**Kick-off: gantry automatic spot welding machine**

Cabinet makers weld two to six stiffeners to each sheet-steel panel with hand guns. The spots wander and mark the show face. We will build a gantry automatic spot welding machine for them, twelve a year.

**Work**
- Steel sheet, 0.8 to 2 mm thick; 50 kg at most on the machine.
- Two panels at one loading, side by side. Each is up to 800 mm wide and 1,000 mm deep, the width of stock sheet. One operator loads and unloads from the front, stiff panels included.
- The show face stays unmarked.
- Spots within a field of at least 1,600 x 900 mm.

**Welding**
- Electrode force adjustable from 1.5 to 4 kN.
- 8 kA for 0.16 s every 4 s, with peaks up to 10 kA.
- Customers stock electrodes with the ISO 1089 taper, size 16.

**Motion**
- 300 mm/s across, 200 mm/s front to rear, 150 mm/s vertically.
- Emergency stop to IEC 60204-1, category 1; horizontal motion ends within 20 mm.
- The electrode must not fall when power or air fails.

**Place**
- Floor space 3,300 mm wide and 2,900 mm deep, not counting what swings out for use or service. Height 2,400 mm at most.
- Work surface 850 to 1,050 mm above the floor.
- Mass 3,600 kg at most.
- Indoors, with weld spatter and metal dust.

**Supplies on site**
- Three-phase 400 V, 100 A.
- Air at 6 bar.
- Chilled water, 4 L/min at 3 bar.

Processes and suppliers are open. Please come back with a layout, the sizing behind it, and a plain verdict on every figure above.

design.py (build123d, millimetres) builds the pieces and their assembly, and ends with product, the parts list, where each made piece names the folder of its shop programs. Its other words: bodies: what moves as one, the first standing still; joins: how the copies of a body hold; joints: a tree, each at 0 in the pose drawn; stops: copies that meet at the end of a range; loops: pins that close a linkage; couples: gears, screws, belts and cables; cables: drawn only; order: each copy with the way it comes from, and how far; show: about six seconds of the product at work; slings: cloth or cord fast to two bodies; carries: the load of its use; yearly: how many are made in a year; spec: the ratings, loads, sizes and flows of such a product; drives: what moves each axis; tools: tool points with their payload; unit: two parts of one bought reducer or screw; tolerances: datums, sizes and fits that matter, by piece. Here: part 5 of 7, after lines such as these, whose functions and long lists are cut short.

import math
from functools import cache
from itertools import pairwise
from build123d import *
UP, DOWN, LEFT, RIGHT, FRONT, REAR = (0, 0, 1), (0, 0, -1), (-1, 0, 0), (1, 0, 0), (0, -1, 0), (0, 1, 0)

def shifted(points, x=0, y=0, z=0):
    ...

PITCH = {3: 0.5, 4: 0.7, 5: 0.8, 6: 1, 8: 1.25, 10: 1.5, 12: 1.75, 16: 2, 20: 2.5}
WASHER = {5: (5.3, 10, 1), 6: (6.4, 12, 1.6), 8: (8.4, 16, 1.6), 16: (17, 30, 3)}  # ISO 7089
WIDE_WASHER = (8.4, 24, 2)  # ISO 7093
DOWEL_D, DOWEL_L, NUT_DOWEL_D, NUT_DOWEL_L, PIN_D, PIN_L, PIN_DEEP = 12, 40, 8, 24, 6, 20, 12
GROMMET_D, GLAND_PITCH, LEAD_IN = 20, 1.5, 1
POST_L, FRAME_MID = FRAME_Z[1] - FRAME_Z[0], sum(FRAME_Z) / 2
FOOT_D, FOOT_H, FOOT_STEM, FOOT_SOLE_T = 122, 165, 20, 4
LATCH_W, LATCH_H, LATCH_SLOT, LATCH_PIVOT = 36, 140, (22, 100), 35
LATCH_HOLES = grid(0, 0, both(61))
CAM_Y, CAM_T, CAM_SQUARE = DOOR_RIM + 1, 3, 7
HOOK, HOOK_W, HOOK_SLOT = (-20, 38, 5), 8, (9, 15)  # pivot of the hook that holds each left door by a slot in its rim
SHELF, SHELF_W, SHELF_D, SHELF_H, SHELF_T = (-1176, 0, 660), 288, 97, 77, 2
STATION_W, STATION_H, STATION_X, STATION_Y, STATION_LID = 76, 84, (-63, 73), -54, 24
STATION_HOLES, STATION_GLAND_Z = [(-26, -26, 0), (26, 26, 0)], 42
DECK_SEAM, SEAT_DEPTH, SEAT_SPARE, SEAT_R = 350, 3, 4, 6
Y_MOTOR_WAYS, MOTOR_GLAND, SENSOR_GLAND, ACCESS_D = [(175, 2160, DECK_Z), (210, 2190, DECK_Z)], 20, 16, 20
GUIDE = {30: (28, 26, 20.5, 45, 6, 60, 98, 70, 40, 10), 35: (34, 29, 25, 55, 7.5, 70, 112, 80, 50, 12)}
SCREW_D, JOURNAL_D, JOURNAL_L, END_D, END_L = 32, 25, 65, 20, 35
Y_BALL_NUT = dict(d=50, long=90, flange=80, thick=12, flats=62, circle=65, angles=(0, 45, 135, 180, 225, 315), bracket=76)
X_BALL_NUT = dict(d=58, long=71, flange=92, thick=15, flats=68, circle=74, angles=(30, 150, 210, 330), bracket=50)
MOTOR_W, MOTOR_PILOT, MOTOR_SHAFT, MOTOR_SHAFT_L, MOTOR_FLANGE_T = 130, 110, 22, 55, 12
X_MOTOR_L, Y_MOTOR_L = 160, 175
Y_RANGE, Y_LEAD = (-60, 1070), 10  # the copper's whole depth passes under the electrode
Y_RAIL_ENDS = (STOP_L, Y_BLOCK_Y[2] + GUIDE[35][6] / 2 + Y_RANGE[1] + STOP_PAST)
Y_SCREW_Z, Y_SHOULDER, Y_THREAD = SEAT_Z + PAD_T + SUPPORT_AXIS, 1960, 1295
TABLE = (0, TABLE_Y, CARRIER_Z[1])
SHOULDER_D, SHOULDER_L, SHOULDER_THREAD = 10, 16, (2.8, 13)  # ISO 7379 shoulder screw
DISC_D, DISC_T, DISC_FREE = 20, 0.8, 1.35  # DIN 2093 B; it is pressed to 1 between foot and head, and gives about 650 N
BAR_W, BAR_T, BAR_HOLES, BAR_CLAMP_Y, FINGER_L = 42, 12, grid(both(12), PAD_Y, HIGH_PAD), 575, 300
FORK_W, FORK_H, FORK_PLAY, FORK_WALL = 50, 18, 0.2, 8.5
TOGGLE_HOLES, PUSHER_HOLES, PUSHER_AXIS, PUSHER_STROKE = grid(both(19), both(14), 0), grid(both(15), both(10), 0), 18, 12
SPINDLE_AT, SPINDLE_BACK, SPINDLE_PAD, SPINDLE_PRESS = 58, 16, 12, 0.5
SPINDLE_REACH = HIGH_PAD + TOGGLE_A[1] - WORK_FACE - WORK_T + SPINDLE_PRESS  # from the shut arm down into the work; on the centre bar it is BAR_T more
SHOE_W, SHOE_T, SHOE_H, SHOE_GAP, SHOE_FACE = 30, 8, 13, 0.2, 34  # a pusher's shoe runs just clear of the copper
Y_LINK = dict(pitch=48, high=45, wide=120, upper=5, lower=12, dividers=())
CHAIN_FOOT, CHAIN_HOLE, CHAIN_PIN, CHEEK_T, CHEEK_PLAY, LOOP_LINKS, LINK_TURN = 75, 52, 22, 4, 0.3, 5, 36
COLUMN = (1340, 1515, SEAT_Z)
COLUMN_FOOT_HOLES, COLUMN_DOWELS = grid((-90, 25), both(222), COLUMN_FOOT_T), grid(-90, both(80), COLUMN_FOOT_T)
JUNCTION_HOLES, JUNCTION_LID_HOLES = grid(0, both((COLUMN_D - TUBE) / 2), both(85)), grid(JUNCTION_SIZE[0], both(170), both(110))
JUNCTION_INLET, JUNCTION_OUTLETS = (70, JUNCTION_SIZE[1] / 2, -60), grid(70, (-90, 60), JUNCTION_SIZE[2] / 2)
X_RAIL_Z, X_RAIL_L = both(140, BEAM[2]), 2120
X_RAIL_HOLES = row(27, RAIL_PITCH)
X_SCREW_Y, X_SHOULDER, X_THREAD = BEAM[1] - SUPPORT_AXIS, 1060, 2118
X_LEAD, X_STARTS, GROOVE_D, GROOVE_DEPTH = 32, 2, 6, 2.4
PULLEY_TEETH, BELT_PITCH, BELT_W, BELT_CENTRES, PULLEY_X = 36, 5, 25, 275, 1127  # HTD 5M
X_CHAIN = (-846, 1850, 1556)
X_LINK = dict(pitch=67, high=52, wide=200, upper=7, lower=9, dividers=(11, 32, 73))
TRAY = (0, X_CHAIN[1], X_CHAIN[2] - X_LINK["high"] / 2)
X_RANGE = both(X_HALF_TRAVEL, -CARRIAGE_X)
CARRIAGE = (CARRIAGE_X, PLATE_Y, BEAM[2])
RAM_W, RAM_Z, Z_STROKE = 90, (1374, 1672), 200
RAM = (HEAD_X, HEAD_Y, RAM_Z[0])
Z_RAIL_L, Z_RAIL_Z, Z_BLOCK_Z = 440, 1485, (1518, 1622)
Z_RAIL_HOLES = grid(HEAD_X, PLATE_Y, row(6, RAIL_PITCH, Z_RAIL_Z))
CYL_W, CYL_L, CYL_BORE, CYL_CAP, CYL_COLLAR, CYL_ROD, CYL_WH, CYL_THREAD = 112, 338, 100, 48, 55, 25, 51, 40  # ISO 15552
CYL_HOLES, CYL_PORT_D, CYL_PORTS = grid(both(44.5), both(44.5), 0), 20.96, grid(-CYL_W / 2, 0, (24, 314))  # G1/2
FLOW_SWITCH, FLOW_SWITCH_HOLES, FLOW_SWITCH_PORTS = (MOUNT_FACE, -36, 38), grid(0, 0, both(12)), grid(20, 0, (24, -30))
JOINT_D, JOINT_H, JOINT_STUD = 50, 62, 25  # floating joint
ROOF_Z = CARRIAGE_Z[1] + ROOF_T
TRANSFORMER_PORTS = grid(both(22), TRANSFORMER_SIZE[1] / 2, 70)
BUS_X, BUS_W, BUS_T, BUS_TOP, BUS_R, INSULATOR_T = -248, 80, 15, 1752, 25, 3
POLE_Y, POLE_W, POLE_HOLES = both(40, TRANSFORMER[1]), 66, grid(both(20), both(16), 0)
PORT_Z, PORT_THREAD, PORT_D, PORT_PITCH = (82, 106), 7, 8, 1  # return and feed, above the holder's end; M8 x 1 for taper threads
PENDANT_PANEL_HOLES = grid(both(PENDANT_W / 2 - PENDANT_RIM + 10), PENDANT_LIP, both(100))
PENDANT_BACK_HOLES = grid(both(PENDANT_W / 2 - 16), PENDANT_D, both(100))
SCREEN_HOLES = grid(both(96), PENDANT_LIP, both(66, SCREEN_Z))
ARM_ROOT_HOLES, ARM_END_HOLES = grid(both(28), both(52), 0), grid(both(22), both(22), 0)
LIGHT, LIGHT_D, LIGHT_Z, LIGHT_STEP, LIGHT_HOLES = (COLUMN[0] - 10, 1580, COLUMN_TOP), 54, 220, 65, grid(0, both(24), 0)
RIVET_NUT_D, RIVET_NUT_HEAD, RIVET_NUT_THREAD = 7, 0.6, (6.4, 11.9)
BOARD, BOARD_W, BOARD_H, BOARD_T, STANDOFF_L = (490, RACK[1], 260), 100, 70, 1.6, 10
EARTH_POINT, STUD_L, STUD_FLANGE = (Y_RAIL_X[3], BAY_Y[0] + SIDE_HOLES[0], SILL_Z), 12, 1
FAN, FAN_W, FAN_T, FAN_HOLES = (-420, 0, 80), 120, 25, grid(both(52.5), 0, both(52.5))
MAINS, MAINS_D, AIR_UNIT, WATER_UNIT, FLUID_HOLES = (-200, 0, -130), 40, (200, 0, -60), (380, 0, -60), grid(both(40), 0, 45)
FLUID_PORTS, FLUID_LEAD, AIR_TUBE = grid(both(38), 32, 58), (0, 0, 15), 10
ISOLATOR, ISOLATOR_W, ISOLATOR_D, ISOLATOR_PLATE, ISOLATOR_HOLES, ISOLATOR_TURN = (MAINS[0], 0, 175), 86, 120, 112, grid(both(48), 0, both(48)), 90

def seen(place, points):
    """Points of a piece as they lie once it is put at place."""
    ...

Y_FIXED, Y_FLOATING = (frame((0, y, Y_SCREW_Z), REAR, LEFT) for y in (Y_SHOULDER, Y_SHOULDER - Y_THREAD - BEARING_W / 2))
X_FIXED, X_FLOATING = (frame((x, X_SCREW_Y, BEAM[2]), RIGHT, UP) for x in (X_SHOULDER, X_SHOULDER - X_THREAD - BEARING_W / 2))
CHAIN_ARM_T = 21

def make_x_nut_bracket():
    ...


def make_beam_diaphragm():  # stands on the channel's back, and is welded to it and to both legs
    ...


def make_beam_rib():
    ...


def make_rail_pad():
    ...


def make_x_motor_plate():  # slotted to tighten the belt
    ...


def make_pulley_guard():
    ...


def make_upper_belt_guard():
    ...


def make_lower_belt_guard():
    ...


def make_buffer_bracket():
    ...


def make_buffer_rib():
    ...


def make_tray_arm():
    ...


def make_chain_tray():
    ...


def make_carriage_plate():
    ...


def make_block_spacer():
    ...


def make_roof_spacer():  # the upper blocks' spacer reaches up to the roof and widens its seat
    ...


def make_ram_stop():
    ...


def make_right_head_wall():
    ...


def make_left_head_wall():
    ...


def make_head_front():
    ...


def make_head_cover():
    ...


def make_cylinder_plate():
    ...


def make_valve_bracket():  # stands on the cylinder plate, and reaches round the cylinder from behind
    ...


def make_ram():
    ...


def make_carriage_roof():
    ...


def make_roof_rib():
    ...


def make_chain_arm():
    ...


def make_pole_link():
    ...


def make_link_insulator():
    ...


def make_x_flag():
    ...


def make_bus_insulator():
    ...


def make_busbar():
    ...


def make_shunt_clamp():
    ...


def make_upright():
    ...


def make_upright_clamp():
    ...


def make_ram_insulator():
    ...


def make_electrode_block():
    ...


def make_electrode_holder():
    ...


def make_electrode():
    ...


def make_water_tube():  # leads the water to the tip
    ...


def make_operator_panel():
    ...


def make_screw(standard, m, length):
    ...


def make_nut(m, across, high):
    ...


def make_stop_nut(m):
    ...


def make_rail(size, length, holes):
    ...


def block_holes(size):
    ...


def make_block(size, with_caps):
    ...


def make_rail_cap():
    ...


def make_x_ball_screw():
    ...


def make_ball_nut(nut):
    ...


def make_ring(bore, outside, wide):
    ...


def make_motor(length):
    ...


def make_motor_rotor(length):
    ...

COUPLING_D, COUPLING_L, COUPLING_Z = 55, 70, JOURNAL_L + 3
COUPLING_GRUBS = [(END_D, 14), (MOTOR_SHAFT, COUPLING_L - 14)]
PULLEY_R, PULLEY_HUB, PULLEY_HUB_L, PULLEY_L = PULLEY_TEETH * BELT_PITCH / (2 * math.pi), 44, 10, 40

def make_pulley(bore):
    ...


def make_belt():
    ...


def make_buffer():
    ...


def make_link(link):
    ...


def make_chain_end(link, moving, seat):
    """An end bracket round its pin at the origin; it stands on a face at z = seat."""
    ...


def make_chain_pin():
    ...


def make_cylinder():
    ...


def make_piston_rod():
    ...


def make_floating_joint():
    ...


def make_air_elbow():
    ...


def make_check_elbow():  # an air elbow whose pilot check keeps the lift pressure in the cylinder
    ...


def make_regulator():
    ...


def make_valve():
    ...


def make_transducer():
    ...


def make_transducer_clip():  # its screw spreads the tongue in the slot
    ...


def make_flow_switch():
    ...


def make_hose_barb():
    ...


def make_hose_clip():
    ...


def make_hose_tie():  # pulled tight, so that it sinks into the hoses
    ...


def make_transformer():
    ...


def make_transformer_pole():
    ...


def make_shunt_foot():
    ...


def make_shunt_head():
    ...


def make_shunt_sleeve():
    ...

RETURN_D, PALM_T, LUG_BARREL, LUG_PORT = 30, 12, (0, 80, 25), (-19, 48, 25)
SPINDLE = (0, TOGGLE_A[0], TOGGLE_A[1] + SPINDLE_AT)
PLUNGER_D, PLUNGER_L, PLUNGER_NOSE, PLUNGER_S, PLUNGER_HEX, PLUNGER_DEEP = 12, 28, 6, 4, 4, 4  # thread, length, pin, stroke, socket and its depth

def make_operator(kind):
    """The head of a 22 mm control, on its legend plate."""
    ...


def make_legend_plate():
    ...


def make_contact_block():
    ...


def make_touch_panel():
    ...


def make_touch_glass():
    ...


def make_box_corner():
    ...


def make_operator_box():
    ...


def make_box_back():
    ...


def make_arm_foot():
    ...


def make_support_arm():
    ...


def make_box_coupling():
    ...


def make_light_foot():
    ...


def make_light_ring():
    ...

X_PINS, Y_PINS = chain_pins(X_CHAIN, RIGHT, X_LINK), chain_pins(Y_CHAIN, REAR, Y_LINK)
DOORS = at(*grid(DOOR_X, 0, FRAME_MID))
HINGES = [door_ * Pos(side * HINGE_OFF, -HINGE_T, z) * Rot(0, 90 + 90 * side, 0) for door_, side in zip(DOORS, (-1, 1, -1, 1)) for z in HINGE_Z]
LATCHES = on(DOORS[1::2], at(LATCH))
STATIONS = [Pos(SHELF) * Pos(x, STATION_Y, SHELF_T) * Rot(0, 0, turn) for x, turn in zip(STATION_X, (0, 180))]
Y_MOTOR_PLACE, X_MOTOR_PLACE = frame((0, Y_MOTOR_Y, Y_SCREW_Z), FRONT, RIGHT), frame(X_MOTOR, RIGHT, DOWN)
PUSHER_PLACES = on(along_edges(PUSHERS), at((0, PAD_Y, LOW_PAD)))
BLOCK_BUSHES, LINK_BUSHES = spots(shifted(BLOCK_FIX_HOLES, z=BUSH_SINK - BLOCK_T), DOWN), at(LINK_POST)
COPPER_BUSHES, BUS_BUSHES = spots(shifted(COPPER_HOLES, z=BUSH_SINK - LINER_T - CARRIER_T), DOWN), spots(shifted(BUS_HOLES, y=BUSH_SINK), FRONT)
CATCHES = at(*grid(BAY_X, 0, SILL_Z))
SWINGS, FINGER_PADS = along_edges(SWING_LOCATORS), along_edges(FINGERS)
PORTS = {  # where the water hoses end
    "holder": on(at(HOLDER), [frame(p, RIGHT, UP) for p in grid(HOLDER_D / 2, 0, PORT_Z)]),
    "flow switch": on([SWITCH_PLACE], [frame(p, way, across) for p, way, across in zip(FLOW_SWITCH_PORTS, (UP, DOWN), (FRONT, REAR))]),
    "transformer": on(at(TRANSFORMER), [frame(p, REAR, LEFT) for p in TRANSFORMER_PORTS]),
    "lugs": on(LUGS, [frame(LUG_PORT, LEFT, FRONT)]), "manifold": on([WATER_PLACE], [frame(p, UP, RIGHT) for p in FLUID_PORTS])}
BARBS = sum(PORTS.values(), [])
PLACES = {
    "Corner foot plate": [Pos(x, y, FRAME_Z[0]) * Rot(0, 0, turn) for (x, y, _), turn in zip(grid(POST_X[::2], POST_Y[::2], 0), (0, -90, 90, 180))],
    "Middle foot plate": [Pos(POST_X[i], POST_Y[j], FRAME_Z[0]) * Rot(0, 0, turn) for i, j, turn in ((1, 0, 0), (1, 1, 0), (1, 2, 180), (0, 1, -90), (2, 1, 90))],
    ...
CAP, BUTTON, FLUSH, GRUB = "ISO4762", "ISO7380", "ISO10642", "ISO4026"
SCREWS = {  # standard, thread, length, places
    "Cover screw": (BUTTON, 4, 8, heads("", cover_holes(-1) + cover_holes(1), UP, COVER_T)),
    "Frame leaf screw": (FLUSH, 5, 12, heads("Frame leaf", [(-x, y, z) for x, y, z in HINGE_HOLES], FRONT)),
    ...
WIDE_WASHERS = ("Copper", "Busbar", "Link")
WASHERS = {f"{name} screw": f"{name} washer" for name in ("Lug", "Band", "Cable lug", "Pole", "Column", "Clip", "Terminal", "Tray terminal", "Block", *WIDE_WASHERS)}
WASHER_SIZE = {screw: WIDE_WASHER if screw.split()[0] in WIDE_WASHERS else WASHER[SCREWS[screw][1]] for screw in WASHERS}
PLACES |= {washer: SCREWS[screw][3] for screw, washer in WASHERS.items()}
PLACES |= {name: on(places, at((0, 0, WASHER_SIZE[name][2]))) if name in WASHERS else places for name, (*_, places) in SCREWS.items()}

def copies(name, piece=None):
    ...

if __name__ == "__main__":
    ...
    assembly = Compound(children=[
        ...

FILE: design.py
        *copies("Beam diaphragm", make_beam_diaphragm()),  # Beam diaphragm
        *copies("Beam rib", make_beam_rib()),  # Beam rib
        *copies("Rail pad", make_rail_pad()),  # Rail pad
        *copies("X motor plate", make_x_motor_plate()),  # X motor plate
        *copies("Tray arm", make_tray_arm()),  # Tray arm
        *copies("Chain tray", make_chain_tray()),  # Chain tray
        *copies("Tray nut", make_stop_nut(6)),  # Tray nut
        *copies("X link", make_link(X_LINK)),  # X link
        *copies("X fixed end", make_chain_end(X_LINK, False, TRAY[2] - X_CHAIN[2])),  # X fixed end
        *copies("X moving end", make_chain_end(X_LINK, True, ROOF_Z + CHAIN_ARM_T - X_PINS[-1].Z)),  # X moving end
        *copies("X pin", make_chain_pin()),  # X pin
        *copies("Y pin", make_chain_pin()),  # Y pin
        *copies("X rail", make_rail(30, X_RAIL_L, len(X_RAIL_HOLES))),  # X rail
        *copies("Rail cap", make_rail_cap()),  # Rail cap
        *copies("X block", make_block(30, True)),  # X block

        *copies("X ball screw", make_x_ball_screw()),  # X ball screw
        *copies("X ball nut", make_ball_nut(X_BALL_NUT)),  # X ball nut
        *copies("X nut bracket", make_x_nut_bracket()),  # X nut bracket
        *copies("Screw pulley", make_pulley(END_D)),  # Screw pulley
        *copies("Motor pulley", make_pulley(MOTOR_SHAFT)),  # Motor pulley
        *copies("Belt", make_belt()),  # Belt
        *copies("X motor", make_motor(X_MOTOR_L)),  # X motor
        *copies("X rotor", make_motor_rotor(X_MOTOR_L)),  # X rotor
        *copies("Pulley guard", make_pulley_guard()),  # Pulley guard
        *copies("Upper belt guard", make_upper_belt_guard()),  # Upper belt guard
        *copies("Lower belt guard", make_lower_belt_guard()),  # Lower belt guard
        *copies("Buffer bracket", make_buffer_bracket()),  # Buffer bracket
        *copies("Buffer rib", make_buffer_rib()),  # Buffer rib
        *copies("X buffer", make_buffer()),  # X buffer
        *copies("Block spacer", make_block_spacer()),  # Block spacer
        *copies("Roof spacer", make_roof_spacer()),  # Roof spacer
        *copies("Carriage plate", make_carriage_plate()),  # Carriage plate
        *copies("Carriage roof", make_carriage_roof()),  # Carriage roof
        *copies("Roof rib", make_roof_rib()),  # Roof rib
        *copies("Chain arm", make_chain_arm()),  # Chain arm
        *copies("X flag", make_x_flag()),  # X flag
        *copies("Left head wall", make_left_head_wall()),  # Left head wall
        *copies("Right head wall", make_right_head_wall()),  # Right head wall
        *copies("Head front", make_head_front()),  # Head front
        *copies("Head cover", make_head_cover()),  # Head cover
        *copies("Cylinder plate", make_cylinder_plate()),  # Cylinder plate
        *copies("Z rail", make_rail(30, Z_RAIL_L, len(Z_RAIL_HOLES))),  # Z rail
        *copies("Z block", make_block(30, True)),  # Z block
        *copies("Ram stop", make_ram_stop()),  # Ram stop
        *copies("Cylinder", make_cylinder()),  # Cylinder
        *copies("Piston rod", make_piston_rod()),  # Piston rod
        *copies("Floating joint", make_floating_joint()),  # Floating joint
        *copies("Rod nut", make_nut(20, 30, 10)),  # Rod nut
        *copies("Air elbow", make_air_elbow()),  # Air elbow
        *copies("Check elbow", make_check_elbow()),  # Check elbow
        *copies("Valve bracket", make_valve_bracket()),  # Valve bracket
        *copies("Regulator", make_regulator()),  # Regulator
        *copies("Valve", make_valve()),  # Valve
        *copies("Stroke transducer", make_transducer()),  # Stroke transducer
        *copies("Transducer clip", make_transducer_clip()),  # Transducer clip
        *copies("Flow switch", make_flow_switch()),  # Flow switch
        *copies("Transformer", make_transformer()),  # Transformer
        *copies("Transformer pole", make_transformer_pole()),  # Transformer pole
        *copies("Pole link", make_pole_link()),  # Pole link
        *copies("Link insulator", make_link_insulator()),  # Link insulator
        *copies("Bus insulator", make_bus_insulator()),  # Bus insulator
        *copies("Busbar", make_busbar()),  # Busbar
        *copies("Shunt foot", make_shunt_foot()),  # Shunt foot
        *copies("Shunt sleeve", make_shunt_sleeve()),  # Shunt sleeve
        *copies("Shunt head", make_shunt_head()),  # Shunt head
        *copies("Shunt clamp", make_shunt_clamp()),  # Shunt clamp
        *copies("Upright", make_upright()),  # Upright
        *copies("Upright clamp", make_upright_clamp()),  # Upright clamp
        *copies("Ram", make_ram()),  # Ram
        *copies("Ram insulator", make_ram_insulator()),  # Ram insulator
        *copies("Electrode block", make_electrode_block()),  # Electrode block
        *copies("Electrode holder", make_electrode_holder()),  # Electrode holder
        *copies("Electrode", make_electrode()),  # Electrode
        *copies("Water tube", make_water_tube()),  # Water tube
        *copies("Hose barb", make_hose_barb()),  # Hose barb
        *copies("Hose clip", make_hose_clip()),  # Hose clip
        *copies("Hose tie", make_hose_tie()),  # Hose tie
        *copies("Holder plug", make_screw(GRUB, PORT_D, 8)),  # Holder plug
        *copies("Arm foot", make_arm_foot()),  # Arm foot
        *copies("Support arm", make_support_arm()),  # Support arm
        *copies("Box coupling", make_box_coupling()),  # Box coupling
        *copies("Box corner", make_box_corner()),  # Box corner
        *copies("Operator box", make_operator_box()),  # Operator box
        *copies("Box back", make_box_back()),  # Box back
        *copies("Operator panel", make_operator_panel()),  # Operator panel
        *copies("Touch panel", make_touch_panel()),  # Touch panel
        *copies("Touch glass", make_touch_glass()),  # Touch glass
        *copies("Legend plate", make_legend_plate()),  # Legend plate
        *copies("Ready lamp", make_operator("flush")),  # Ready lamp
        *copies("Emergency stop", make_operator("mushroom")),  # Emergency stop
        *copies("Selector", make_operator("selector")),  # Selector
        *copies("Run button", make_operator("flush")),  # Run button
        *copies("Start button", make_operator("mushroom")),  # Start button
        *copies("Lamp block", make_contact_block()),  # Lamp block
        *copies("Contact block", make_contact_block()),  # Contact block
        *copies("Light foot", make_light_foot()),  # Light foot
        *copies("Green light", make_ring(20, LIGHT_D, LIGHT_STEP - 8)),  # Green light
        *copies("Amber light", make_ring(20, LIGHT_D, LIGHT_STEP - 8)),  # Amber light
        *copies("Red light", make_ring(20, LIGHT_D, LIGHT_STEP - 8)),  # Red light
        *copies("Light ring", make_light_ring()),  # Light ring
        *copies("Motor washer", make_ring(*WASHER[8])),  # Motor washer
        *copies("Motor nut", make_stop_nut(8)),  # Motor nut
        *copies("Lug washer", make_ring(*WASHER[8])),  # Lug washer
        *copies("Band washer", make_ring(*WASHER[8])),  # Band washer
        *copies("Cable lug washer", make_ring(*WASHER[8])),  # Cable lug washer
        *copies("Pole washer", make_ring(*WASHER[8])),  # Pole washer
        *copies("Column washer", make_ring(*WASHER[16])),  # Column washer
        *copies("Clip washer", make_ring(*WASHER[5])),  # Clip washer
        *copies("Terminal washer", make_ring(*WASHER[6])),  # Terminal washer
        *copies("Tray terminal washer", make_ring(*WASHER[6])),  # Tray terminal washer
        *copies("Block washer", make_ring(*WASHER[6])),  # Block washer
        *copies("Copper washer", make_ring(*WIDE_WASHER)),  # Copper washer
        *copies("Busbar washer", make_ring(*WIDE_WASHER)),  # Busbar washer
        *copies("Link washer", make_ring(*WIDE_WASHER)),  # Link washer
        *copies("Cover screw"),  # Cover screw
        *copies("Frame leaf screw"),  # Frame leaf screw
        *copies("Door leaf screw"),  # Door leaf screw
        *copies("Nameplate screw"),  # Nameplate screw
        *copies("Latch screw"),  # Latch screw
        *copies("Cam screw"),  # Cam screw
        *copies("Catch screw"),  # Catch screw
        *copies("Door stop screw"),  # Door stop screw
        *copies("Side panel screw"),  # Side panel screw
        *copies("Rear panel screw"),  # Rear panel screw
        *copies("Shelf screw"),  # Shelf screw
        *copies("Station screw"),  # Station screw
        *copies("Rack screw"),  # Rack screw
        *copies("Clip screw"),  # Clip screw
        *copies("Unit screw"),  # Unit screw
        *copies("Board screw"),  # Board screw
        *copies("Inverter screw"),  # Inverter screw
        *copies("Earth screw"),  # Earth screw
        *copies("Entry screw"),  # Entry screw
        *copies("Fan screw"),  # Fan screw
        *copies("Filter screw"),  # Filter screw
        *copies("Isolator screw"),  # Isolator screw
        *copies("Fluid unit screw"),  # Fluid unit screw
        *copies("Y rail screw"),  # Y rail screw
        *copies("Stop screw"),  # Stop screw
        *copies("Y support screw"),  # Y support screw
        *copies("Y ball nut screw"),  # Y ball nut screw
        *copies("X ball nut screw"),  # X ball nut screw
        *copies("Buffer post screw"),  # Buffer post screw
        *copies("Bracket screw"),  # Bracket screw
        *copies("Y motor screw"),  # Y motor screw
        *copies("Coupling set screw"),  # Coupling set screw
        *copies("Riser foot screw"),  # Riser foot screw
        *copies("Riser screw"),  # Riser screw
        *copies("Rib screw"),  # Rib screw
        *copies("Y nut screw"),  # Y nut screw
        *copies("Outrigger screw"),  # Outrigger screw
        *copies("Y flag screw"),  # Y flag screw
        *copies("Sensor screw"),  # Sensor screw
        *copies("Copper screw"),  # Copper screw
        *copies("Lug screw"),  # Lug screw
        *copies("Locator screw"),  # Locator screw
        *copies("High pad screw"),  # High pad screw
        *copies("Low pad screw"),  # Low pad screw
        *copies("Bar screw"),  # Bar screw
        *copies("End stop screw"),  # End stop screw
        *copies("Toggle screw"),  # Toggle screw
        *copies("Pusher screw"),  # Pusher screw
        *copies("Shoe screw"),  # Shoe screw
        *copies("Y chain foot screw"),  # Y chain foot screw
        *copies("Y chain head screw"),  # Y chain head screw
        *copies("Terminal screw"),  # Terminal screw
        *copies("Tray terminal screw"),  # Tray terminal screw
        *copies("Band screw"),  # Band screw
        *copies("Cable lug screw"),  # Cable lug screw
        *copies("Column screw"),  # Column screw
        *copies("Flange screw"),  # Flange screw
        *copies("Saddle screw"),  # Saddle screw
        *copies("Ladder screw"),  # Ladder screw
        *copies("Junction screw"),  # Junction screw
        *copies("Junction lid screw"),  # Junction lid screw
        *copies("X rail screw"),  # X rail screw
        *copies("X support screw"),  # X support screw
        *copies("X motor screw"),  # X motor screw
        *copies("Pulley set screw"),  # Pulley set screw
        *copies("Guard screw"),  # Guard screw
        *copies("Coupling guard screw"),  # Coupling guard screw
        *copies("Buffer bracket screw"),  # Buffer bracket screw
        *copies("Buffer screw"),  # Buffer screw
        *copies("X chain foot screw"),  # X chain foot screw
        *copies("X chain head screw"),  # X chain head screw
        *copies("Carriage screw"),  # Carriage screw
        *copies("X nut screw"),  # X nut screw
        *copies("Wall screw"),  # Wall screw
        *copies("Z rail screw"),  # Z rail screw
        *copies("Ram stop screw"),  # Ram stop screw
        *copies("Cylinder plate screw"),  # Cylinder plate screw
        *copies("Cylinder screw"),  # Cylinder screw
        *copies("Head front screw"),  # Head front screw
        *copies("Head cover screw"),  # Head cover screw
        *copies("Valve bracket screw"),  # Valve bracket screw
        *copies("Regulator screw"),  # Regulator screw
        *copies("Valve screw"),  # Valve screw
        *copies("Flow switch screw"),  # Flow switch screw
        *copies("Roof screw"),  # Roof screw
        *copies("Transformer screw"),  # Transformer screw
        *copies("Chain arm screw"),  # Chain arm screw
        *copies("X flag screw"),  # X flag screw
        *copies("Busbar screw"),  # Busbar screw
        *copies("Link screw"),  # Link screw
        *copies("Pole screw"),  # Pole screw
        *copies("Shunt screw"),  # Shunt screw
        *copies("Ram screw"),  # Ram screw
        *copies("Block screw"),  # Block screw
        *copies("Upright foot screw"),  # Upright foot screw
        *copies("Upright screw"),  # Upright screw
        *copies("Pinch screw"),  # Pinch screw
        *copies("Arm foot screw"),  # Arm foot screw
        *copies("Box screw"),  # Box screw
        *copies("Operator panel screw"),  # Operator panel screw
        *copies("Touch panel screw"),  # Touch panel screw
        *copies("Box back screw"),  # Box back screw
        *copies("Light screw"),  # Light screw
    ])


# ================================================================ Product

def each(*names):
    return [f"{name}-{k}" for name in names for k in range(1, len(PLACES[name]) + 1)]


def some(name, *numbers):
    return [f"{name}-{k}" for k in numbers]


def place_of(copy):
    name, number = copy.rsplit("-", 1)
    return PLACES[name][int(number) - 1]


def where(test, *names):
    return [copy for copy in each(*names) if test(place_of(copy).position)]


def to_nearest(names, others, how, count=1):
    """Joins each copy of names to the nearest copies of others."""
    away = lambda a, b: (place_of(a).position - place_of(b).position).length
    return [[copy, other, how] for copy in each(*names) for other in sorted(each(*others), key=lambda o: away(copy, o))[:count]]


def threads(male, points, way, d, length, pitch=None):
    return [{"male": male, "d": d, "pitch": pitch or PITCH[d], "from": list(p), "to": list(Vector(p) + Vector(way) * length)} for p in points]


def tapped(points, face, d, depth, pitch=None):
    return threads(False, points, -Vector(face), d, depth, pitch)


def bought(name, finish, grams, material="steel", **more):
    return {"bought": name, "finish": finish, "material": material, "grams": grams, **more}


ORIGIN = [(0, 0, 0)]
GREY, YELLOW, BLACK, BRIGHT, DARK = "#dcdcda paint", "#f2b010 paint", "#1c1c1e plastic", "zinc steel", "blackened steel"
RED, GREEN, BEIGE, PALE = "#d0202e plastic", "#139a62 plastic", "#d6d2c2 plastic", "#d4d5d6 plastic"
MADE = {  # material and finish: pieces
    ("mild steel S235", GREY): (
        "Corner foot plate", "Middle foot plate", "Post", "Middle post", "Cross rail", "Shelf rail", "Side rail", "Bearer", "Y motor bracket",
        "Column foot", "Column pad", "Left column post", "Front column post", "Rear column post", "Column tie", "Column gusset", "Right column cap", "Left column cap",
        "Beam flange", "Beam face", "Beam channel", "Beam diaphragm", "Beam rib", "X motor plate", "Tray arm", "Chain tray", "Buffer bracket", "Buffer rib",
        "Fixed seat", "Floating seat"),
    ("mild steel S235", "#3d3a2c paint"): ("Centre deck", "Left deck", "Right deck", "Deck infill"),
    ("mild steel S235", "#c9c06a paint"): ("Rail pad",),
    ("mild steel S235", BRIGHT): ("Latch cam", "Rail stop", "Locator", "Edge stop", "Centre bar", "End stop", "Gauge finger", "Y nut bracket", "X nut bracket",
                                  "Carriage plate", "Carriage roof", "Ram stop", "Swing locator", "Pusher shoe", "Roof rib", "Door stop"),
    ("mild steel S235", DARK): ("Buffer post", "Beam shim", "Fixed shim", "Floating shim"),
    ("steel DC01", GREY): ("Inner cover", "Left cover", "Right cover", "Nameplate door", "Plain door", "Latch door", "Side panel", "Rear panel",
                           "Service panel", "Floor sheet", "Cable ladder"),
    ("steel DC01", YELLOW): ("Head cover", "Pulley guard", "Upper belt guard", "Lower belt guard", "Coupling guard"),
    ("galvanised steel DX51D", BRIGHT): ("Equipment panel", "Rack clip", "Column saddle", "Y flag", "X flag"),
    ("mild steel S235", "#1c1c1e paint"): ("Valve bracket",),
    ("stainless steel 304", "stainless steel"): ("Shelf", "Nameplate"),
    ("aluminium 6061-T6", "aluminium"): (
        "Fixed pad", "Floating pad", "Riser", "Carrier", "Long rib", "Cross rib", "Toggle pad", "Pusher pad", "Bar pad", "Finger pad", "Chain outrigger",
        "Block spacer", "Roof spacer", "Chain arm", "Left head wall", "Right head wall", "Head front", "Cylinder plate", "Ram", "Operator panel"),
    ("copper", "copper"): ("Return lug", "Return terminal", "Busbar", "Shunt clamp", "Upright", "Upright clamp", "Electrode block", "Water tube", "Pole link"),
    ("copper CuCr1Zr", "copper"): ("Copper plate", "Electrode holder", "Electrode"),  # ISO 5182 A2/2, bought age-hardened
    ("phenolic laminate", "#6b3d1e plastic"): ("Table liner", "Terminal insulator", "Bus insulator", "Ram insulator", "Link insulator", "Large bush", "Small bush"),
    ("FR4", "green plastic"): ("Interface board",),
}
SAME_SHAPE = {"Bearer": "Side rail"}

Y_GUIDE, X_GUIDE, Z_GUIDE = (f"profile rail and carriage {size}, standard, {length:.0f} long, {rating} kN"
                             for size, length, rating in ((35, Y_RAIL_ENDS[1] - Y_RAIL_ENDS[0], 49.5), (30, X_RAIL_L, 38.7), (30, Z_RAIL_L, 38.7)))
Y_SCREW, X_SCREW = f"ball screw and nut 32 x {Y_LEAD}, thread {Y_THREAD} long, 47.1 kN", f"ball screw and nut 32 x {X_LEAD}, two starts, thread {X_THREAD} long, 23.7 kN"
Y_SERVO, X_SERVO = (f"AC servo motor 400 V {power}, 130 flange, 2000 rpm, {torque}, 17 bit absolute encoder"
                    for power, torque in (("2 kW 6 A", "9.5 N m, peak 28.6"), ("1 kW 3 A", "4.8 N m, peak 14.3")))
FOOT_UNIT = "levelling foot 120 with a nylon sole, M20, 25 kN"
AIR_CYLINDER = f"profile air cylinder ISO 15552, bore {CYL_BORE}, stroke {Z_STROKE}, cushioned, 4700 N at 6 bar"
HINGE_UNIT, LATCH_UNIT, STATION_UNIT = "butt hinge 60 x 60, die-cast zinc", "swing handle latch with key, 90 degree turn, detents", "push button box for one 22 mm control, IP65"
TOGGLE_UNIT, PUSHER_UNIT, CATCH_UNIT = "horizontal toggle clamp, 900 N, self-locking", "push-pull clamp, 450 N, self-locking", "door stop with sprung elbow catch"
PLUNGER_UNIT = "spring plunger M12 x 28, pin, socket, steel, 12 to 53 N"
FIXED_UNIT, FLOATING_UNIT = "ball screw support BK25 with two angular contact ball bearings 7205", "ball screw support BF25 with ball bearing 6205"
BOX_UNIT = "aluminium control enclosure with handles and terminal strip, 358 x 344 x 130"
ARM_UNIT = "support arm 44/60 with foot and coupling, whose two swivels have friction brakes and stops"
ISOLATOR_UNIT = "enclosed main isolator switch 400 V 125 A, three poles, shrouded terminals, rotary handle with detents for three padlocks, IP65"
LIGHT_UNIT, SCREEN_UNIT, JUNCTION_UNIT = "stack light 24 V 3 W, three colours and buzzer", "touch panel 7 inch 24 V 8 W", "junction box with terminals 360 x 240 x 160, IP65"
TRANSFORMER_UNIT = "welding transformer with rectifier, 1 kHz, 500 V to 9 V, 90 kVA, water-cooled, with earthed screen and thermostat"
SHUNT_UNIT = "flexible shunt 80 x 12: seven copper braids with pressed ends, wrapped in adhesive glass cloth"
X_CHAIN_UNIT = "energy chain 52 x 200, radius 100, with three dividers, end brackets and strain relief"
Y_CHAIN_UNIT = "energy chain 45 x 120, radius 75, with end brackets and strain relief"
CONTROL_THREAD = threads(True, ORIGIN, DOWN, 22, 14, 1)


def ball_screw(name, thread, lead):
    return bought(name, "steel", round(6.17 * thread + 400),
                  threads=threads(True, ORIGIN, DOWN, SCREW_D, thread, lead) + threads(True, [(0, 0, JOURNAL_L)], DOWN, JOURNAL_D, 20, 1.5))


def ball_nut(name, nut, lead, grams):
    return bought(name, "steel", grams, threads=tapped([(0, 0, -nut["thick"])], DOWN, SCREW_D, nut["long"], lead))


def gland(m, size, grams):
    return bought(f"cable gland M{m}, {size}", BLACK, grams, "plastic", threads=threads(True, ORIGIN, DOWN, m, 0.3 * m, 1.5))


def water_ports(points, face):
    return tapped(points, face, PORT_D, PORT_THREAD, PORT_PITCH)


def guide_block(name, size, grams):
    return bought(name, "steel", grams, threads=tapped(block_holes(size), UP, 8, GUIDE[size][9]))


BOUGHT = {
    "Foot": bought(FOOT_UNIT, "chrome", 1050, threads=threads(True, [(0, 0, FOOT_H)], DOWN, FOOT_STEM, 120)),
    "Foot sole": bought(FOOT_UNIT, "#d9a24a plastic", 50, "plastic"),
    "Foot nut": {"bought": "ISO4032 M20"}, "Motor washer": {"bought": "ISO7089 M8"},
    **{f"{name} nut": {"bought": f"ISO10511 M{m}"} for name, m in (("Nameplate", 4), ("Hinge", 5), ("Earth", 6), ("Tray", 6), ("Motor", 8))},
    **{washer: {"bought": f"ISO7089 M{SCREWS[screw][1]}"} for screw, washer in WASHERS.items() if WASHER_SIZE[screw] != WIDE_WASHER},
    **{f"{name} washer": bought("large or penny washer ISO7093 M8, 24 x 2, zinc steel", BRIGHT, 6.23) for name in WIDE_WASHERS},
    "Rivet nut": bought("blind rivet nut M5, reduced head, sheet 0.5-3, steel", BRIGHT, 1.64,
                        threads=tapped([(0, 0, -RIVET_NUT_THREAD[0])], UP, 5, RIVET_NUT_THREAD[1] - RIVET_NUT_THREAD[0])),
    "Earth stud": bought("weld stud M6 x 12, ISO 13918 PT, steel 4.8, copper plated", "copper", 2.29, "mild steel S235",
                         threads=threads(True, [(0, 0, STUD_L)], DOWN, 6, STUD_L - 2)),
    "Rod nut": {"bought": "ISO4035 M20x1.5"},
    **{name: {"bought": f"ISO2338 {d}x{long}"}
       for name, d, long in (("Dowel", DOWEL_D, DOWEL_L), ("Nut dowel", NUT_DOWEL_D, NUT_DOWEL_L), ("Locator pin", PIN_D, PIN_L), ("Finger pin", PIN_D, FORK_W))},
    "Shoulder screw": bought("shoulder screw 10 x 16, M8, ISO 7379, 12.9", DARK, 24.1,
                             threads=threads(True, [(0, 0, -SHOULDER_THREAD[0])], DOWN, 8, SHOULDER_THREAD[1] - SHOULDER_THREAD[0])),
    "Disc spring": bought(f"steel disc spring, {DISC_D} outside, 10.2 inside, {DISC_T} thick, {DISC_FREE} high when free, 650 N as fitted", DARK, 1.46, "spring steel"),
    "Frame leaf": bought(HINGE_UNIT, GREY, 85, "zinc"), "Door leaf": bought(HINGE_UNIT, GREY, 75, "zinc"),
    "Latch case": bought(LATCH_UNIT, BLACK, 210, "zinc", threads=tapped(LATCH_HOLES, REAR, 4, 8)),
    "Latch handle": bought(LATCH_UNIT, BLACK, 130, "zinc", threads=tapped([(0, CAM_Y + CAM_T, LATCH_PIVOT)], REAR, 5, 14)),
    "Door catch": bought(CATCH_UNIT, BRIGHT, 220, "zinc"), "Catch hook": bought(CATCH_UNIT, BRIGHT, 22),
    "Station box": bought(STATION_UNIT, BEIGE, 110, "plastic",
                          threads=tapped(STATION_HOLES, DOWN, 4, 8) + tapped([(STATION_W / 2, 0, STATION_GLAND_Z - SHELF_T)], RIGHT, 16, 3, 1.5)),
    "Station lid": bought(STATION_UNIT, BEIGE, 50, "plastic"), "Grommet": bought("rubber grommet 20 x 12", "black rubber", 3, "rubber"),
    "Station gland": gland(16, "cable 4 to 8", 8), "Outlet gland": gland(20, "cable 7 to 13", 12),
    "Sensor gland": gland(SENSOR_GLAND, "cable 3 to 7, IP68", 8), "Motor gland": gland(MOTOR_GLAND, "cable 7 to 13, IP68", 12),
    "Access plug": bought("blind plug M20 x 1.5 with seal, IP68", BLACK, 4, "plastic", threads=threads(True, ORIGIN, DOWN, ACCESS_D, 7, GLAND_PITCH)),
    "Mains gland": gland(MAINS_D, "cable 19 to 28", 70), "Inlet gland": gland(MAINS_D, "insert for four cables", 70),
    "Cable entry": bought("split cable entry plate with five gripping grommets, IP65", BLACK, 90, "plastic"),
    "Gland nut": bought("gland nut M40", BLACK, 12, "plastic", threads=tapped(ORIGIN, DOWN, MAINS_D, 8, 1.5)),
    "Isolator": bought(ISOLATOR_UNIT, "#f2c810 plastic", 1100, "plastic", threads=tapped(ISOLATOR_HOLES, FRONT, 4, 10)),
    "Isolator handle": bought(ISOLATOR_UNIT, RED, 80, "plastic"),
    "Main breaker": bought("moulded-case circuit breaker 400 V 100 A, three poles, with terminal covers", PALE, 1900, "plastic"),
    "Supply breaker": bought("miniature circuit breaker 400 V, three poles, 2 A", PALE, 330, "plastic"),
    "Drive breakers": bought("two miniature circuit breakers 400 V, three poles, 10 A and 16 A", PALE, 660, "plastic"),
    "Contactor": bought("contactor 400 V 115 A, coil 24 V, mirror contact, with terminal covers", PALE, 2500, "plastic"),
    "Power supply": bought("power supply 400 V to 24 V 10 A, fused", "aluminium", 1000, "aluminium"),
    "Safety relay": bought("safety relay 24 V, two channels, with instant contacts and contacts delayed by 0.3 s", "#f2c810 plastic", 350, "plastic"),
    "PLC": bought("PLC 24 V, 24 inputs, 16 outputs, four analogue inputs, Ethernet", PALE, 600, "plastic"),
    "X drive": bought("servo drive 400 V 1 kW, 3.5 A, peak 10 A, quick stop input, braking resistor, safe torque off", BLACK, 2000, "plastic"),
    "Y drive": bought("servo drive 400 V 2 kW, 8.4 A, peak 20 A, quick stop input, braking resistor, safe torque off", BLACK, 2700, "plastic"),
    "Terminal strip": bought("terminal strip, 48 ways with earth bar", PALE, 700, "plastic"),
    "Earth lug": bought("bare ring terminal 16 mm2, M6", BRIGHT, 4.9, "copper"), "Bond lug": bought("bare ring terminal 6 mm2, M6", BRIGHT, 2.1, "copper"),
    "Standoff": bought("hexagon standoff M3 x 10, male and female", "brass", 2, "brass",
                       threads=threads(True, ORIGIN, DOWN, 3, 6) + tapped([(0, 0, STANDOFF_L)], UP, 3, 7)),
    "Inverter": bought("medium-frequency welding inverter with timer, 400 V to 500 V 1 kHz, 400 A, with its own fan and fault-current monitor", GREY, 38000),
    "Fan": bought("fan 120 x 25, 24 V 4 W", BLACK, 160, "plastic"),
    "Vent filter": bought("louvred vent with filter mat, 150 square, IP54", PALE, 190, "plastic", threads=tapped(FAN_HOLES, FRONT, 4, 11)),
    "Air unit": bought("air filter and regulator with lockable dump valve, pressure switch and push-in outlet, G1/2, 10 bar", "aluminium", 900, "aluminium",
                       threads=tapped(FLUID_HOLES, FRONT, 6, 14)),
    "Water manifold": bought("cooling water manifold with strainer, shut-off valve 24 V, pressure sensor, and flow switch and check in the return, G1/2", "brass", 1800,
                             "brass", threads=tapped(FLUID_HOLES, FRONT, 6, 14) + water_ports(FLUID_PORTS, UP)),
    "Y rail": bought(Y_GUIDE, "steel", 14200), "Y block": guide_block(Y_GUIDE, 35, 1350), "Y block seal": bought(Y_GUIDE, RED, 100, "plastic"),
    "X rail": bought(X_GUIDE, "steel", 9480), "X block": guide_block(X_GUIDE, 30, 880), "Rail cap": bought("rail cap C8", GREEN, 0.6, "plastic"),
    "Z rail": bought(Z_GUIDE, "steel", 1970), "Z block": guide_block(Z_GUIDE, 30, 880),
    "Fixed support": bought(FIXED_UNIT, DARK, 1800), "Support cover": bought(FIXED_UNIT, DARK, 210), "Floating support": bought(FLOATING_UNIT, DARK, 1250),
    "Thrust outer ring": bought(FIXED_UNIT, "steel", 90), "Thrust inner ring": bought(FIXED_UNIT, "steel", 45),
    "Floating outer ring": bought(FLOATING_UNIT, "steel", 85), "Floating inner ring": bought(FLOATING_UNIT, "steel", 43),
    "Bearing collar": bought("spacer collar 25 x 32 x 17", "steel", 42), "Circlip": bought("external circlip DIN 471, 25 x 1.2", DARK, 2),
    "Lock nut": bought("precision lock nut M25 x 1.5", DARK, 70, threads=tapped(ORIGIN, DOWN, JOURNAL_D, 15, 1.5)),
    "Y ball screw": ball_screw(Y_SCREW, Y_THREAD, Y_LEAD), "Y ball nut": ball_nut(Y_SCREW, Y_BALL_NUT, Y_LEAD, 935),
    "X ball screw": ball_screw(X_SCREW, X_THREAD, X_LEAD), "X ball nut": ball_nut(X_SCREW, X_BALL_NUT, X_LEAD, 1350),
    "Coupling": bought("disc coupling 55 x 70, bores 20 and 22, 40 N m", "aluminium", 380, "aluminium",
                       threads=tapped([(0, COUPLING_D / 2, z) for _, z in COUPLING_GRUBS], REAR, 6, 17)),
    "Key": bought("parallel key DIN 6885 A, 6 x 6 x 25", "steel", 7),
    "Y motor": bought(Y_SERVO, BLACK, 5600), "Y rotor": bought(Y_SERVO, "steel", 2400), "X motor": bought(X_SERVO, BLACK, 4600),
    "X rotor": bought(X_SERVO, "steel", 2000),
    **{name: bought(f"timing pulley HTD 5M, {PULLEY_TEETH} teeth, bore {bore}", "aluminium", 190, "aluminium",
                    threads=tapped([(0, PULLEY_HUB / 2, PULLEY_HUB_L / 2)], REAR, 6, 11))
       for name, bore in (("Screw pulley", END_D), ("Motor pulley", MOTOR_SHAFT))},
    "Belt": bought(f"timing belt HTD 5M, {2 * BELT_CENTRES + PULLEY_TEETH * BELT_PITCH} x {BELT_W}", "black rubber", 65, "rubber", flexible=True),
    "Limit sensor": bought("inductive proximity switch 18 square, 24 V PNP, 8 mm", "#e8862a plastic", 25, "plastic"),
    **{f"{axis} buffer": bought(f"polyurethane buffer 60 x 34 x 38 on a steel base, {shore} Shore A", "#cdbb86 plastic", 110, "rubber")
       for axis, shore in (("X", 70), ("Y", 90))},
    "Plunger body": bought(PLUNGER_UNIT, DARK, 15.41, "mild steel", threads=threads(True, [(0, 0, -PLUNGER_L)], UP, PLUNGER_D, PLUNGER_L)),
    "Plunger pin": bought(PLUNGER_UNIT, "hardened steel", 2.224, "hardened steel"),
    **{f"Toggle {name}": bought(TOGGLE_UNIT, BRIGHT, grams) for name, grams in (("base", 85), ("link", 12), ("handle", 25))},
    "Toggle arm": bought(TOGGLE_UNIT, BRIGHT, 68, threads=tapped(shifted([SPINDLE], y=10), REAR, 6, 20)),
    **{name: bought(TOGGLE_UNIT, BRIGHT, grams, threads=threads(True, [(0, 0, -SPINDLE_BACK)], UP, 6, SPINDLE_BACK + reach - SPINDLE_PAD))
       for name, reach, grams in (("Toggle spindle", SPINDLE_REACH, 12), ("Long spindle", SPINDLE_REACH + BAR_T, 15))},
    "Toggle grip": bought(TOGGLE_UNIT, RED, 12, "plastic"),
    "Pusher body": bought(PUSHER_UNIT, BRIGHT, 85), "Pusher grip": bought(PUSHER_UNIT, RED, 3, "plastic"),
    "Pusher plunger": bought(PUSHER_UNIT, BRIGHT, 60, threads=tapped([(0, SHOE_FACE - SHOE_T, PUSHER_AXIS)], REAR, 4, 10)),
    **{f"{axis} {name}": bought(unit, "#2c2c2e plastic", grams, "plastic")
       for axis, unit, masses in (("X", X_CHAIN_UNIT, (85, 115, 125)), ("Y", Y_CHAIN_UNIT, (55, 75, 90))) for name, grams in zip(("link", "fixed end", "moving end"), masses)},
    "X pin": bought(X_CHAIN_UNIT, "#f0bc14 plastic", 3.5, "plastic"), "Y pin": bought(Y_CHAIN_UNIT, BLACK, 3.5, "plastic"),
    "Band end": bought("pressed end of a flexible copper strap 100 x 14 of seven fine ropes, 800 mm2", "copper", 820, "copper"),
    "Shunt foot": bought(SHUNT_UNIT, "copper", 830, "copper"), "Shunt head": bought(SHUNT_UNIT, "copper", 550, "copper"),
    "Shunt sleeve": bought(SHUNT_UNIT, "#dcd6cc fabric", 70, "fabric"),
    "Cable lug": bought("end of a water-cooled welding cable 240 mm2, four holes M8, with a water port", "copper", 650, "copper", threads=water_ports([LUG_PORT], LEFT)),
    "Junction box": bought(JUNCTION_UNIT, GREY, 2600, "aluminium",
                           threads=tapped(JUNCTION_LID_HOLES, RIGHT, 4, 12) + tapped([JUNCTION_INLET], REAR, MAINS_D, 3, 1.5) + tapped(JUNCTION_OUTLETS, UP, 20, 3, 1.5)),
    "Junction lid": bought(JUNCTION_UNIT, GREY, 950, "aluminium"),
    "Cylinder": bought(AIR_CYLINDER, "aluminium", 4050, "aluminium",
                       threads=tapped(CYL_HOLES, DOWN, 10, 16) + tapped(CYL_PORTS, LEFT, CYL_PORT_D, 14, 1.814)),
    "Piston rod": bought(AIR_CYLINDER, "chrome", 1750, threads=threads(True, [(0, 0, -CYL_WH)], DOWN, 20, CYL_THREAD, 1.5)),
    "Floating joint": bought("floating joint M20 x 1.5, 10 kN", DARK, 650,
                             threads=threads(True, ORIGIN, DOWN, 20, JOINT_STUD, 1.5) + tapped([(0, 0, JOINT_H)], UP, 20, 30, 1.5)),
    "Air elbow": bought("one-way throttle G1/2, for 10 mm tube", BLACK, 160, "brass", threads=threads(True, ORIGIN, DOWN, CYL_PORT_D, 12, 1.814)),
    "Check elbow": bought("one-way throttle with pilot check and hand vent, G1/2, for 10 mm tube and 4 mm pilot tube", BLACK, 220, "brass",
                          threads=threads(True, ORIGIN, DOWN, CYL_PORT_D, 12, 1.814)),
    "Regulator": bought("pressure regulator with gauge and through port, 0.5 to 8 bar", "aluminium", 190, "aluminium"),
    "Valve": bought("solenoid valve 5/2 with spring return, 3/2 selector for two pressures, pilot outlet in the down line and pressure transducer, two coils 24 V 4.8 W",
                    BLACK, 420, "aluminium"),
    "Stroke transducer": bought("magnetic position transducer 200 mm, 24 V, 4 to 20 mA", BLACK, 80, "plastic"),
    "Transducer clip": bought("mounting clip for a cylinder's sensor slot, with clamping screw", "aluminium", 10, "aluminium"),
    "Flow switch": bought("water flow switch, 24 V, 4 L/min", BLACK, 150, "plastic", threads=water_ports(FLOW_SWITCH_PORTS[:1], UP) + water_ports(FLOW_SWITCH_PORTS[1:], DOWN)),
    "Transformer": bought(TRANSFORMER_UNIT, "aluminium", 24000, threads=water_ports(TRANSFORMER_PORTS, REAR)),
    "Transformer pole": bought(TRANSFORMER_UNIT, "copper", 850, "copper", threads=tapped(POLE_HOLES, UP, 8, BUS_T)),
    "Hose barb": bought("hose nipple M8 x 1 taper, coated with sealant, for 8 mm hose", "brass", 10, "brass",
                        threads=threads(True, ORIGIN, DOWN, PORT_D, PORT_THREAD, PORT_PITCH)),
    "Holder plug": bought("taper screw plug DIN906 M8x1, brass, coated with sealant", "brass", 2.7, "brass", threads=threads(True, ORIGIN, DOWN, PORT_D, 8, PORT_PITCH)),
    "Hose clip": bought("mini hose clip 11 to 13, stainless", "stainless steel", 5, "stainless steel"),
    "Hose tie": bought("cable tie, nylon, 3.6 wide, drawn round two hoses", BLACK, 0.5, "plastic", flexible=True),
    "Arm foot": bought(ARM_UNIT, GREY, 800, "aluminium"),
    "Support arm": bought(ARM_UNIT, GREY, 3900, "aluminium"), "Box coupling": bought(ARM_UNIT, GREY, 300, "aluminium", threads=tapped(ARM_END_HOLES, DOWN, 6, 16)),
    "Operator box": bought(BOX_UNIT, GREY, 5200, "aluminium", threads=tapped(PENDANT_PANEL_HOLES, REAR, 4, 9) + tapped(PENDANT_BACK_HOLES, REAR, 5, 12)),
    "Box corner": bought(BOX_UNIT, "#6a6c70 plastic", 70, "plastic"), "Box back": bought(BOX_UNIT, GREY, 930, "aluminium"),
    "Touch panel": bought(SCREEN_UNIT, "#b9bbbd plastic", 600, "plastic", threads=tapped(SCREEN_HOLES, REAR, 3, 6.5)),
    "Touch glass": bought(SCREEN_UNIT, "#8e9cae plastic", 70, "glass"),
    "Legend plate": bought("legend plate for 22 mm controls", BLACK, 1, "plastic"),
    "Ready lamp": bought("pilot lamp lens 22 mm", "#f0c020 plastic", 20, "plastic", threads=CONTROL_THREAD),
    "Emergency stop": bought("emergency stop head 22 mm, mushroom 40, latching", "#b81e34 plastic", 40, "plastic", threads=CONTROL_THREAD),
    "Selector": bought("selector head 22 mm, two positions", BLACK, 25, "plastic", threads=CONTROL_THREAD),
    "Run button": bought("push button head 22 mm", GREEN, 20, "plastic", threads=CONTROL_THREAD),
    "Start button": bought("push button head 22 mm, mushroom 40", GREEN, 35, "plastic", threads=CONTROL_THREAD),
    "Lamp block": bought("LED block for 22 mm controls, 24 V 0.5 W", BLACK, 25, "plastic", threads=tapped(ORIGIN, UP, 22, 14, 1)),
    "Contact block": bought("contact block for 22 mm controls, two contacts, 24 V 3 A", BLACK, 35, "plastic", threads=tapped(ORIGIN, UP, 22, 14, 1)),
    "Light foot": bought(LIGHT_UNIT, PALE, 260, "plastic"), "Light ring": bought(LIGHT_UNIT, PALE, 15, "plastic"),

    "Green light": bought(LIGHT_UNIT, "#0e7a3c plastic", 60, "plastic"), "Amber light": bought(LIGHT_UNIT, "#f07c14 plastic", 60, "plastic"),
    "Red light": bought(LIGHT_UNIT, RED, 60, "plastic"),
    **{name: {"bought": f"{standard} M{m}x{length}", "finish": DARK if standard in (CAP, GRUB) else "stainless steel"}
       for name, (standard, m, length, _) in SCREWS.items()},
}

# ---- What moves as one
PUSHER_NUMBERS, DOOR_NUMBERS = range(1, len(PUSHER_PLACES) + 1), range(1, len(DOORS) + 1)
SWING_NUMBERS, FINGER_NUMBERS = range(1, len(SWINGS) + 1), range(1, len(FINGER_PADS) + 1)


def lying(places, *names):
    """The copies of these pieces that lie at places."""
    return [copy for copy in each(*names) if any(place_of(copy) is place for place in places)]


def hose_ends(*units):
    numbers = [k for k, barb in enumerate(BARBS, 1) if any(barb is port for unit in units for port in PORTS[unit])]
    return some("Hose barb", *numbers), some("Hose clip", *numbers)


def share(name, k, parts):
    """The kth of equal parts of a piece's copies."""
    count = len(PLACES[name]) // parts
    return each(name)[(k - 1) * count:k * count]


def on_screw(k):
    return [copy for name in ("Thrust inner ring", "Floating inner ring", "Bearing collar", "Lock nut", "Circlip") for copy in share(name, k, 2)] + some("Key", k)


def on_door(k):
    own = {1: each("Nameplate door", "Nameplate", "Nameplate screw", "Nameplate nut"), 3: each("Plain door")}.get(k) or some("Latch door", k // 2) + some("Latch case",
        k // 2) + share("Latch screw", k // 2, 2)
    return own + share("Door leaf", k, 4) + share("Door leaf screw", k, 4) + share("Hinge nut", k, 4) + [f"{name}-{k}" for name in EARTHING]


def washers_of(copies_):
    return [f"{WASHERS[name]}-{number}" for name, number in (copy.rsplit("-", 1) for copy in copies_) if name in WASHERS]


EARTHING, EARTHED = ("Earth stud", "Bond lug", "Earth nut"), ["Nameplate door-1", "Latch door-1", "Plain door-1", "Latch door-2",
    *each("Side panel", "Rear panel", "Service panel")]
SPINDLES = each("Toggle spindle", "Long spindle")
BODIES = {
    "base": each("Middle post"),
    "table": [
        *lying(COPPER_BUSHES, "Large bush"), "Buffer post-3", *share("Buffer post screw", 3, 3), "Band end-2", *share("Band screw", 2, 4),
        *share("Y pin", len(Y_PINS), len(Y_PINS)), *each("Plunger body")[len(SWINGS):], *each("Plunger pin")[len(SWINGS):], *each(
            "Y block", "Y block seal", "Riser", "Riser foot screw", "Riser screw", "Y flag", "Y flag screw", "Carrier", "Long rib", "Cross rib", "Rib screw",
            "Y ball nut", "Y ball nut screw", "Y nut bracket", "Y nut screw", "Nut dowel", "Table liner", "Copper plate", "Copper screw", "Return lug", "Lug screw",
            "Y moving end", "Chain outrigger", "Outrigger screw", "Y chain head screw", "Locator", "Edge stop", "Locator screw", "Locator pin", "Shoulder screw",
            "Disc spring", "Toggle pad", "Pusher pad", "Bar pad", "Finger pad", "Finger pin", "High pad screw", "Low pad screw", "Centre bar", "End stop", "Bar screw",
            "End stop screw", "Toggle base", "Toggle screw", "Pusher body", "Pusher screw")],
    "Y screw": on_screw(1) + some("Key", 3) + each("Y ball screw", "Coupling", "Coupling set screw", "Y rotor"),
    "X screw": on_screw(2) + some("Pulley set screw", 1) + each("X ball screw", "Screw pulley"),
    "X rotor": some("Key", 4) + some("Pulley set screw", 2) + each("X rotor", "Motor pulley"),
    "carriage": [
        *lying(BUS_BUSHES + LINK_BUSHES, "Large bush"), "Band end-4", *share("Band screw", 4, 4), *share("X pin", len(X_PINS), len(X_PINS)),
        *sum(hose_ends("flow switch", "transformer"), []), *each(
            "X block", "Block spacer", "Roof spacer", "Carriage plate", "Carriage screw", "X ball nut", "X ball nut screw", "X nut bracket", "X nut screw",
            "Carriage roof", "Roof rib", "Roof screw", "Chain arm", "Chain arm screw", "X moving end", "X chain head screw", "X flag", "X flag screw",
            "Left head wall", "Right head wall", "Wall screw", "Head front", "Head front screw", "Head cover", "Head cover screw", "Cylinder plate", "Cylinder plate screw",
            "Z rail", "Z rail screw", "Ram stop", "Ram stop screw", "Cylinder", "Cylinder screw", "Air elbow", "Check elbow", "Valve bracket", "Valve bracket screw", "Regulator",
            "Regulator screw", "Valve", "Valve screw", "Stroke transducer", "Transducer clip", "Flow switch", "Flow switch screw", "Transformer", "Transformer pole", "Transformer screw",
            "Bus insulator", "Busbar", "Busbar screw", "Pole screw", "Pole link", "Link insulator", "Link screw", "Shunt foot", "Shunt sleeve", "Shunt clamp",
            "Shunt screw", "Hose tie")],
    "ram": [
        *lying(BLOCK_BUSHES, "Small bush"), *sum(hose_ends("holder"), []), *each(
            "Z block", "Ram", "Ram screw", "Piston rod", "Floating joint", "Rod nut", "Ram insulator", "Electrode block", "Block screw", "Upright", "Upright foot screw",
            "Shunt head", "Upright clamp", "Upright screw", "Pinch screw", "Electrode holder", "Holder plug", "Water tube", "Electrode")],
    "arm": each("Support arm"),
    "box": ["Emergency stop-1", *each("Contact block")[:-len(STATIONS)], *each(
        "Box coupling", "Operator box", "Box corner", "Box screw", "Box back", "Box back screw", "Operator panel", "Operator panel screw", "Touch panel", "Touch glass",
        "Touch panel screw", "Legend plate", "Ready lamp", "Selector", "Run button", "Lamp block")],
    "isolator": each("Isolator handle"),
    **{f"{axis} link {k}": some(f"{axis} link", k) + share(f"{axis} pin", k, len(pins)) for axis, pins in (("X", X_PINS), ("Y", Y_PINS)) for k in range(1, len(pins))},
    **{f"door {k}": on_door(k) for k in DOOR_NUMBERS},
    **{f"catch {k}": some("Catch hook", k) for k in (1, 2)},
    **{f"latch {k}": some("Latch handle", k) + some("Latch cam", k) + some("Cam screw", k) for k in (1, 2)},
    **{f"clamp {k} {name}": [f"Toggle {name}-{k}", *more]
       for k, spindle in enumerate(SPINDLES, 1) for name, more in (("link", []), ("handle", some("Toggle grip", k)), ("arm", [spindle]))},
    **{f"pusher {k}": [f"{name}-{k}" for name in ("Pusher plunger", "Pusher grip", "Pusher shoe", "Shoe screw")] for k in PUSHER_NUMBERS},
    **{f"locator {k}": [f"{name}-{k}" for name in ("Swing locator", "Plunger body", "Plunger pin")] for k in SWING_NUMBERS},
    **{f"finger {k}": some("Gauge finger", k) for k in FINGER_NUMBERS},
}
BODIES = {name: members + washers_of(members) for name, members in BODIES.items()}

POSTS, CROSS_RAILS, COLUMN_POSTS = ("Post", "Middle post"), ("Cross rail", "Shelf rail"), ("Left column post", "Front column post", "Rear column post")
UNDER_DECK = {"Left deck-1": lambda x: x < -DECK_SEAM, "Centre deck-1": lambda x: abs(x) < DECK_SEAM, "Right deck-1": lambda x: x > DECK_SEAM}
JOINS = [
    *to_nearest(("Corner foot plate", "Middle foot plate"), POSTS, "weld"), *to_nearest((*CROSS_RAILS, "Side rail"), POSTS, "weld", 2),
    *to_nearest(("Bearer",), CROSS_RAILS, "weld", 2),
    *[[deck, copy, "weld"] for deck, under in UNDER_DECK.items() for copy in where(lambda p: p.Z > FRAME_MID and under(p.X), *CROSS_RAILS, "Side rail", "Bearer")],
    *[[infill, deck, "weld"] for infill, side in zip(each("Deck infill"), ("Right deck-1", "Left deck-1")) for deck in (side, "Centre deck-1")],
    *to_nearest(("Column foot", "Column tie", "Column pad", "Left column cap", "Right column cap"), COLUMN_POSTS, "weld", 2),
    *to_nearest(("Column gusset",), COLUMN_POSTS, "weld"),
    *to_nearest(("Column gusset",), ("Column foot",), "weld"), *to_nearest(("Beam rib",), ("Beam flange",), "weld"),
    *to_nearest(("Beam channel", "Beam flange", "Rail pad", "Fixed seat", "Floating seat"), ("Beam face",), "weld"),
    *to_nearest(("Beam diaphragm", "Beam flange", "X motor plate", "Tray arm"), ("Beam channel",), "weld"),
    *to_nearest(("Tray arm",), ("Chain tray",), "weld"), *to_nearest(("Floor sheet",), ("Side rail",), "weld"),
    *[[copy, "Beam face-1" if place_of(copy).position.Y < COLUMN[1] else "Beam channel-1", "weld"] for copy in each("Beam rib")],
    *[[copy, seat, "press"] for copy, seat in zip(each("Dowel"), [seat for seat in each("Column foot", "Beam flange") for _ in COLUMN_DOWELS])],
    *[[copy, f"X rail-{k}", "press"] for k in (1, 2) for copy in share("Rail cap", k, 2)],
    *to_nearest(("Buffer rib",), ("Buffer bracket",), "weld"), *[[sheet, stud, "weld"] for sheet, stud in zip(EARTHED, each("Earth stud"))],
    *to_nearest(("Rivet nut",), ("Equipment panel",), "crimp"), *to_nearest(("Hose clip",), ("Hose barb",), "clamp"),
    *[[copy, seat, "press"] for copy, seat in zip(each("Grommet"), ("Shelf rail-1", "Shelf rail-1", "Arm foot-1"))],
    *to_nearest(("Locator pin", "Nut dowel"), ("Carrier",), "press"), *to_nearest(("Nut dowel",), ("Y nut bracket",), "press"),
    *to_nearest(("Finger pin",), ("Finger pad",), "press"), *to_nearest(("Roof rib",), ("Carriage roof",), "weld"),
    *[[clip, held, "clamp"] for clip in each("Transducer clip") for held in each("Stroke transducer", "Cylinder")],
    *[[copy, screw, "snap"] for copy, screw in zip(each("Circlip"), each("Y ball screw", "X ball screw"))],
    ["Touch glass-1", "Touch panel-1", "glue"], *to_nearest(("Foot sole",), ("Foot",), "glue"),  # bonded by their makers
    ["Water tube-1", "Electrode holder-1", "solder"],
    ["Electrode-1", "Electrode holder-1", "press"],  # a self-locking taper, which the weld's force seats and seals; it is knocked out for a change
    ["Electrode holder-1", "Electrode block-1", "clamp"],  # the clamp passes the current; the force goes by the holder's end into the ram's insulator
    *[["Shunt sleeve-1", end, "glue"] for end in each("Shunt foot", "Shunt head")],
]


def joint(name, kind, on_, moves, place, point, axis, **more):
    """A joint whose point and axis are given as they lie in a piece at place."""
    at_, ahead = (Vector(p) for p in seen(place, [point, Vector(point) + Vector(axis)]))
    return {"name": name, "type": kind, "on": on_, "moves": moves, "at": list(at_), "axis": list(ahead - at_), **more}


def in_loop(link, k, rolled=0):
    """Whether a chain's kth pin is bent, once the chain has rolled on by so many links."""
    return 0 < k + rolled - link["lower"] <= LOOP_LINKS


CHAINS = {"X": (X_LINK, X_PINS, REAR, "carriage"), "Y": (Y_LINK, Y_PINS, LEFT, "table")}
PARK_LINKS = 4  # for loading, the chain's loop rolls so many links to the right, and the carriage stands twice as far over, clear of the raised fingers
PARKED = {"X": 2 * X_LINK["pitch"] * PARK_LINKS, **{f"X link {k}": LINK_TURN * (in_loop(X_LINK, k, PARK_LINKS) - in_loop(X_LINK, k)) for k in range(1, len(X_PINS))}}
DOOR_SWING, LATCH_TURN, CATCH_LIFT, CLAMP_SWING = 179, 90, 20, 136
JOINTS = [
    # The ranges of Y and X are the controller's; limit switches and buffers lie past their ends.
    joint("Y", "slide", "base", "table", Pos(), TABLE, REAR, range=list(Y_RANGE)),
    joint("X", "slide", "base", "carriage", Pos(), CARRIAGE, RIGHT, range=list(X_RANGE)),
    joint("Z", "slide", "carriage", "ram", Pos(), RAM, DOWN, range=[0, Z_STROKE]),
    *[joint(name, "hinge", "base", name, place, ORIGIN[0], UP) for name, place in (("Y screw", Y_FIXED), ("X screw", X_FIXED), ("X rotor", X_MOTOR_PLACE))],
    *[joint(f"{axis} link {k}", "hinge", f"{axis} link {k - 1}" if k > 1 else "base", f"{axis} link {k}", Pos(), pin, across, limp=True,
            range=[end - LINK_TURN * in_loop(link, k) for end in (0, LINK_TURN + 2)])
      for axis, (link, pins, across, _) in CHAINS.items() for k, pin in enumerate(pins[:-1], 1)],
    *[joint(f"door {k}", "hinge", "base", f"door {k}", HINGES[2 * k - 1], ORIGIN[0], DOWN, range=[0, DOOR_SWING], holds_by="hand",
            after={f"latch {(k + 1) // 2}": LATCH_TURN, **({f"door {k + 1}": 90, f"catch {(k + 1) // 2}": CATCH_LIFT} if k % 2 else {})}) for k in DOOR_NUMBERS],
    *[joint(f"catch {k}", "hinge", "base", f"catch {k}", place, HOOK, LEFT, range=[0, CATCH_LIFT], holds_by=[f"Catch hook-{k}", f"Door catch-{k}"])
      for k, place in enumerate(CATCHES, 1)],
    *[joint(f"latch {k}", "hinge", f"door {2 * k}", f"latch {k}", LATCHES[k - 1], (0, 0, LATCH_PIVOT), FRONT, range=[0, LATCH_TURN],
            holds_by=[f"Latch handle-{k}", f"Latch case-{k}"]) for k in (1, 2)],
